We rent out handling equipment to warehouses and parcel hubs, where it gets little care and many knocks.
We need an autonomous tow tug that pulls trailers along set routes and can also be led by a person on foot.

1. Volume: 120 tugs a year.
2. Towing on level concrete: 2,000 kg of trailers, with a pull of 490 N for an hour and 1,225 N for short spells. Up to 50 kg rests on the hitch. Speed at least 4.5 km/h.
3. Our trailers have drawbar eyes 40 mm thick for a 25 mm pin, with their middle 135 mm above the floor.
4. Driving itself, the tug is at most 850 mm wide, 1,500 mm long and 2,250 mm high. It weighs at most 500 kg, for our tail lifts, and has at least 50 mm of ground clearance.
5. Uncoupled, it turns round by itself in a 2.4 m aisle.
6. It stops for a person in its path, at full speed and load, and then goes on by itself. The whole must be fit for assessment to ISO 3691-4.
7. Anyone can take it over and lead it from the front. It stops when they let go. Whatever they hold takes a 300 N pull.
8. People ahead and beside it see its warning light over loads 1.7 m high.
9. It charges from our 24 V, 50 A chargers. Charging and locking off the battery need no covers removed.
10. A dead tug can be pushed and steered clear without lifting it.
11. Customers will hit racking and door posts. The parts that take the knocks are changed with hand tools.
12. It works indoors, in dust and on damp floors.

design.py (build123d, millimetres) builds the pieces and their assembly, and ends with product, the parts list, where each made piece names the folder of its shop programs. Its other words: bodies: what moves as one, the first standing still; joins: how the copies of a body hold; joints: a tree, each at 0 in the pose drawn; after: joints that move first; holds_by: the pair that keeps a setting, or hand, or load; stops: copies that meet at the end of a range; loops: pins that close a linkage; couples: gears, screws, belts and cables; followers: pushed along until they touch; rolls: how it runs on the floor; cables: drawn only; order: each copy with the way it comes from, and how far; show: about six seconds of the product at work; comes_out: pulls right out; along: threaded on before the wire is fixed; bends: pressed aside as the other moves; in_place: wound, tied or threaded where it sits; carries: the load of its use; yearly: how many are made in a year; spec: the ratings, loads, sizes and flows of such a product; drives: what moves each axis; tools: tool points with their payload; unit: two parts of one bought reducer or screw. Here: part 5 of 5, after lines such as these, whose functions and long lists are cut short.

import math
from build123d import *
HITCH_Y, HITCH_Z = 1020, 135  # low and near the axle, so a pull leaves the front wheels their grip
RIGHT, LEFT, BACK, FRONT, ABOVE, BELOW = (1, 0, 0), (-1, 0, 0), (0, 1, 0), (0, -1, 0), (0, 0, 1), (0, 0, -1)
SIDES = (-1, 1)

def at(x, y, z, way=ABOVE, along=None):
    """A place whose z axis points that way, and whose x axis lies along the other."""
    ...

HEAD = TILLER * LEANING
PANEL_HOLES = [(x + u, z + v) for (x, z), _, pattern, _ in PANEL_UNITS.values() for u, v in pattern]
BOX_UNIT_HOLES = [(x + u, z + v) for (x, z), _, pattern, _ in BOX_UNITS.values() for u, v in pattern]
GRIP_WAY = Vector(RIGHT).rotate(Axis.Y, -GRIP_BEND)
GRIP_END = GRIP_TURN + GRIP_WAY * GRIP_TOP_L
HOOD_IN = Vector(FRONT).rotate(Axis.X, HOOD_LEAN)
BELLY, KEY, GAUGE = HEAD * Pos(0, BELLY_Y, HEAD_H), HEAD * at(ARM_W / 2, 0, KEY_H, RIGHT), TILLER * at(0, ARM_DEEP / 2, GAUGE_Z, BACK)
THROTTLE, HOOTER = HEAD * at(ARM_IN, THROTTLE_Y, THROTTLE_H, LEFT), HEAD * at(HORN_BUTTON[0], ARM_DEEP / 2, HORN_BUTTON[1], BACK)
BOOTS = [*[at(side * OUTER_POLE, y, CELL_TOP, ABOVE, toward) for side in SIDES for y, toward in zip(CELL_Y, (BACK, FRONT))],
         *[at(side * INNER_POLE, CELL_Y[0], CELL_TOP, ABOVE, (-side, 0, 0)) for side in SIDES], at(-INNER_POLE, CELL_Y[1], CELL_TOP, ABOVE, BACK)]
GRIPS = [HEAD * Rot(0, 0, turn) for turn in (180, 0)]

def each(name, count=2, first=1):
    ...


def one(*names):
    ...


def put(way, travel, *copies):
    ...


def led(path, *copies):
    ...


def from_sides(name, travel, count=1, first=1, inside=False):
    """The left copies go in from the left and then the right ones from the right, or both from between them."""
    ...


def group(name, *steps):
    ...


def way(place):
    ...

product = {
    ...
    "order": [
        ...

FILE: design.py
        # traction
        led([(-30, 0, 0), (0, 0, -320)], "Horn-1"), put(RIGHT, 30, *each("Horn bolt")), *from_sides("Guard spacer", 40), *from_sides("Spacer bolt", 50, inside=True),
        put(RIGHT, 50, "Release knob-1", "Release screw-1"), put(LEFT, 20, "Release stop nut-1"),
        put(BACK, 70, "Battery disconnect-1"), put(BACK, 70, "Charging socket-1", "Socket cap-1"), put(BACK, 30, *each("Outlet screw", 8)),
        put(BELOW, 320, *one("Transaxle case", "Differential", "Countershaft", "Left half shaft", "Right half shaft", "Traction stator", "Traction rotor", "Parking brake", "Brake lever"), *each("Axle seal"),
            *[copy for name, count in (("Axle", 4), ("Countershaft", 2), ("Motor", 2)) for ring in ("inner", "outer") for copy in each(f"{name} bearing {ring} ring", count)]),
        put(BELOW, 200, *each("Axle bolt", 4)), *[put((side, 0, 0), 110, f"Encoder ring-{k}", f"Encoder reader-{k}") for side, k in zip(SIDES, (1, 2))],
        put(FRONT, 30, *each("Ring set screw")), *from_sides("Reader screw", 30, 2), put(BACK, 30, *each("Hub key")),
        *[step for side, k in zip(SIDES, (1, 2)) for step in (
            group(f"hub {k}", {"put": [f"Wheel hub-{k}"]}, put((-side, 0, 0), 50, *each("Wheel stud", 4, 4 * k - 3))), put((side, 0, 0), 90, f"@hub {k}"))],
        *from_sides("Hub washer", 40), *from_sides("Hub nut", 40), *[put((side, 0, 0), 130, f"Rim-{k}", f"Tyre-{k}") for side, k in zip(SIDES, (1, 2))], *from_sides("Wheel nut", 70, 4),
        # bumper, guards and hitch
        group("bumper", {"put": ["Bumper bar-1"]}, put(FRONT, 40, *each("Bumper nose")), put(BACK, 60, "Lamp shelf-1"), put(FRONT, 100, "Scanner-1", "Scanner hood-1"), put(ABOVE, 30, *each("Levelling screw"), *each("Scanner screw")),
              *[put(ABOVE, 30, f"Lamp-{k}", f"Lamp lens-{k}") for k in (1, 2)], put(BELOW, 110, *each("Lamp bolt", 4))),
        put(BELOW, 250, "@bumper"), *from_sides("Bumper pin", 30, 2), put(LEFT, 230, "Left guard-1"), put(RIGHT, 230, "Right guard-1"), *from_sides("Spacer bolt", 40, first=3), *from_sides("Corner bolt", 50, 2), *from_sides("Guard bolt", 50, 2),
        *from_sides("Corner nut", 40, 4, inside=True),
        group("hitch", {"put": ["Hitch plate-1"]}, put(BACK, 40, *each("Hitch jaw"))), put(BACK, 60, "@hitch"), put(BACK, 60, *each("Tail bolt", 4), *each("Hitch bolt", 4)), put(FRONT, 30, *each("Tail nut", 8)),
        put(ABOVE, 110, "Hitch pin-1"), put(LEFT, 60, "Hitch clip-1"),
        # cowl
        put(ABOVE, 30, *each("Cowl pillar")), put(BELOW, 40, *each("Pillar bolt")),
        group("cowl", {"put": ["Cowl-1"]}, put(BACK, 30, "Edge rib-1"), put(BACK, 30, "Hood switch-1"), put(BACK, 30, *each("Hood switch screw")),
              put(ABOVE, 30, "Column grommet-1"), *[put(ABOVE, 30, f"Stop button body-{k}", f"Stop button head-{k}") for k in (1, 2)],
              put(BELOW, 40, *each("Switch nut", 2, 4)), put(BELOW, 40, *each("Stop button contacts"))),
        put(ABOVE, 330, "@cowl"), put(ABOVE, 40, *each("Pillar bolt", 2, 3)),
        # column and tiller
        group("column", {"put": ["Column-1"]}, put(ABOVE, 30, "Clevis base-1"), put(ABOVE, 30, *each("Clevis ear")), put(ABOVE, 130, "Column bush-1"),
              put(ABOVE, 130, "Buffer plate-1", "Buffer-1"), put(ABOVE, 130, "Parked sensor-1", "Zone sensor-1"), put(ABOVE, 130, *each("Parked sensor screw"), *each("Zone sensor screw")),
              *from_sides("Hinge bush", 20), put(FRONT, 60, *each("Short strut spacer")), put(FRONT, 60, "Gas spring rod-1", "Gas spring tube-1"), put(RIGHT, 90, "Strut pin-1"),
              put(RIGHT, 100, "Strut top pin-1"), *from_sides("Long strut spacer", 50)),
        put(ABOVE, 220, "@column"), put(BACK, 20, "Window liner-1"),
        put(BACK, 40, *each("Column bolt")), put(ABOVE, 110, "Zone cam-1"), put(RIGHT, 100, "Hinge pin-1"), put(ABOVE, 20, "Cam set screw-1"),
        group("tiller", {"put": ["Left tiller side-1"]}, put(RIGHT, 30, "Tiller front-1", *each("Cover lug", 4)), put(RIGHT, 30, "Right tiller side-1"), *from_sides("Grip", 60),
              {"put": each("Grip sleeve"), "in_place": "threaded"},  # soaped, and worked on from the tube's end
              put(way(BELLY), 55, "Reversing switch-1", "Reversing switch cap-1"), put(-Vector(way(BELLY)), 50, "Switch nut-1"), put(RIGHT, 55, "Key switch-1"), put(LEFT, 50, "Switch nut-2"),
              put(way(HEAD * Rot(-90, 0, 0)), 60, "Throttle sensor-1", "Throttle sensor rotor-1"), put(RIGHT, 20, *each("Throttle sensor screw")), *from_sides("Throttle bush", 12),
              put(LEFT, 220, "Throttle shaft-1"),
              *[led([(side * 20, 0, 0), (0, -80, 0)], f"{name}-{k}") for name in ("Throttle knob", "Knob screw") for side, k in zip(SIDES, (1, 2))],
              *[led([Vector(way(place * at(*GRIP_END, GRIP_WAY, BACK))) * 14, (0, -80, 0)], f"Grip plug-{k}") for place, k in zip(GRIPS, (1, 2))]),
        led([(0, 6, 0), (0, 0, 320)], "@tiller"), *from_sides("Hinge pin screw", 30),
        # the tiller leans back 17 degrees to take the slack gas spring, and is pulled forward for the stop bar
        *from_sides("Strut screw", 30), put(BACK, 60, "Stop bar-1"), *from_sides("Stop bar screw", 30),
        group("tiller back", {"put": ["Tiller back-1"]}, put(BACK, 40, "Charge gauge-1"), put(FRONT, 40, "Switch nut-3"), put(way(HOOTER), 40, "Horn button-1"), put(-Vector(way(HOOTER)), 40, "Switch nut-7")),
        put(BACK, 60, "@tiller back"),
        put(BACK, 20, *each("Cover screw", 6)), put(way(HEAD * Rot(-90, 0, 0)), 20, *each("Cover screw", 2, 7)),
        # power panel
        group("panel", {"put": ["Heat plate-1"]},
              put(FRONT, 40, *one("Traction controller", "Fuse holder", "Negative bar", "Safety controller", "Steering controller", "Converter", "Junction box"), *each("Main contactor"), *each("Board standoff", 4)),
              put(FRONT, 80, *each("Panel unit screw", len(PANEL_HOLES)), "Output board-1"), put(FRONT, 70, *each("Board screw", 4))),
        put(ABOVE, 280, "@panel"), put(BACK, 15, *each("Panel washer", 4)), put(BACK, 30, *each("Panel bolt", 4)),
        # mast and control box
        group("mast", {"put": ["Hoop-1"]}, put(BELOW, 1250, "Crossbar-1"), put(BELOW, 140, *each("Mast socket")), put(BELOW, 30, *each("Mast foot")), put(BACK, 40, "Mast strap-1"), put(BELOW, 30, *each("Box tab"), *each("Camera tab")),
              put(ABOVE, 30, "Beacon plate-1"), put(BELOW, 20, "Mast grommet-1"), put(LEFT, 20, "Mast grommet-2"), put(FRONT, 20, "Mast grommet-3"),
              put(ABOVE, 30, *one("Beacon base", "Beacon LED", "Beacon lens", "Beacon hood")), put(ABOVE, 30, "Aerial-1"), put(BELOW, 30, *each("Beacon screw", 4)),
              put(FRONT, 90, "Camera-1", *each("Camera lens")), *from_sides("Camera screw", 20, 2)),
        put(ABOVE, 60, "@mast"), put(ABOVE, 40, *each("Mast bolt", 8)), put(BELOW, 25, *each("Mast nut", 8)),
        group("box", {"put": ["Box-1"]}, put(BACK, 20, *each("Box standoff", 4)), put(ABOVE, 20, *each("Hinge nut", 4)), put(FRONT, 20, "Box frame-1"), put(FRONT, 20, "Door gasket-1"),
              group("backplate", {"put": ["Backplate-1"]}, put(FRONT, 30, *one("Computer", "Radio", "Inertial sensor", "Rail")), put(FRONT, 60, *each("Box unit screw", len(BOX_UNIT_HOLES) + 2)),
                    *[put(RIGHT, 320, copy) for copy in one("Positioning receiver", "Network hub", "Terminal block")]),
              put(FRONT, 140, "@backplate"), put(FRONT, 140, *each("Backplate screw", 4)),
              put(RIGHT, 50, "Reset button-1", *each("Vent"), "Gland-1"), put(ABOVE, 30, "Whip aerial-1"), put(BELOW, 30, "Conduit elbow-1"),
              put(LEFT, 35, "Switch nut-6", *each("Fitting nut"), "Gland nut-1"), put(BELOW, 15, "Fitting nut-3"), put(ABOVE, 20, "Elbow nut-1")),
        put(FRONT, 200, "@box"), put(FRONT, 140, *each("Box washer", 4)), put(FRONT, 140, *each("Box screw", 4)),
        group("door", {"put": ["Door-1"]}, put(ABOVE, 20, *each("Hinge nut", 4, 5)), put(BACK, 20, "Box frame-2"), put(FRONT, 40, "Lock barrel-1", "Lock plug-1"), put(BACK, 40, "Lock nut-1"), put(BACK, 20, "Lock cam-1")),
        led([(0, 0, -12), (0, -60, 0)], "@door"), *[put(BELOW, 30, f"Hinge fixed leaf-{k}", f"Hinge moving leaf-{k}") for k in (1, 2)], put(BELOW, 30, *each("Hinge screw", 8)),
        {"put": each("Conduit tie", 3) + each("Loop tie"), "in_place": "tied"},
        # batteries and hood
        *[put(ABOVE, 320, copy) for copy in each("Battery", 4)], put(ABOVE, 60, "Battery clamp-1"), put(ABOVE, 40, *each("Tie rod nut", 2, 5)), put(ABOVE, 40, *each("Pole boot", len(BOOTS)), "Pole fuse-1"),
        group("hood", {"put": ["Hood-1"]}, put(-HOOD_IN, 30, "Hood back-1"), put(FRONT, 30, "Edge rib-2"),
              put(FRONT, 30, "Hood magnet-1"), put(FRONT, 30, *each("Hood switch screw", 2, 3)), *from_sides("Hand pull", 30)), put(ABOVE, 330, "@hood"),
    ],
    "show": [
        {"light": True, "seconds": 0.4},
        {"move": {"traction": 200}, "seconds": 1.5},
        {"move": {"steering": 55}, "seconds": 0.9},
        {"move": {"steering": -35, "tiller": 55}, "seconds": 1.4},
        {"move": {"steering": 0, "throttle": 25, "traction": 360}, "seconds": 1.2},
        {"move": {"throttle": 0, "tiller": 0}, "seconds": 0.9},
    ],
    "carries": [{"on": ["Hitch jaw-1"], "newtons": 490}],
    "spec": {
        "grams": 420000,
        "size": [767, 1346, 2015], "volts": 24,
        "loads": [{"on": "Hitch pin-1", "newtons": 1225, "way": list(BACK), "at": [0, HITCH_Y, HITCH_Z]}],
    },
}
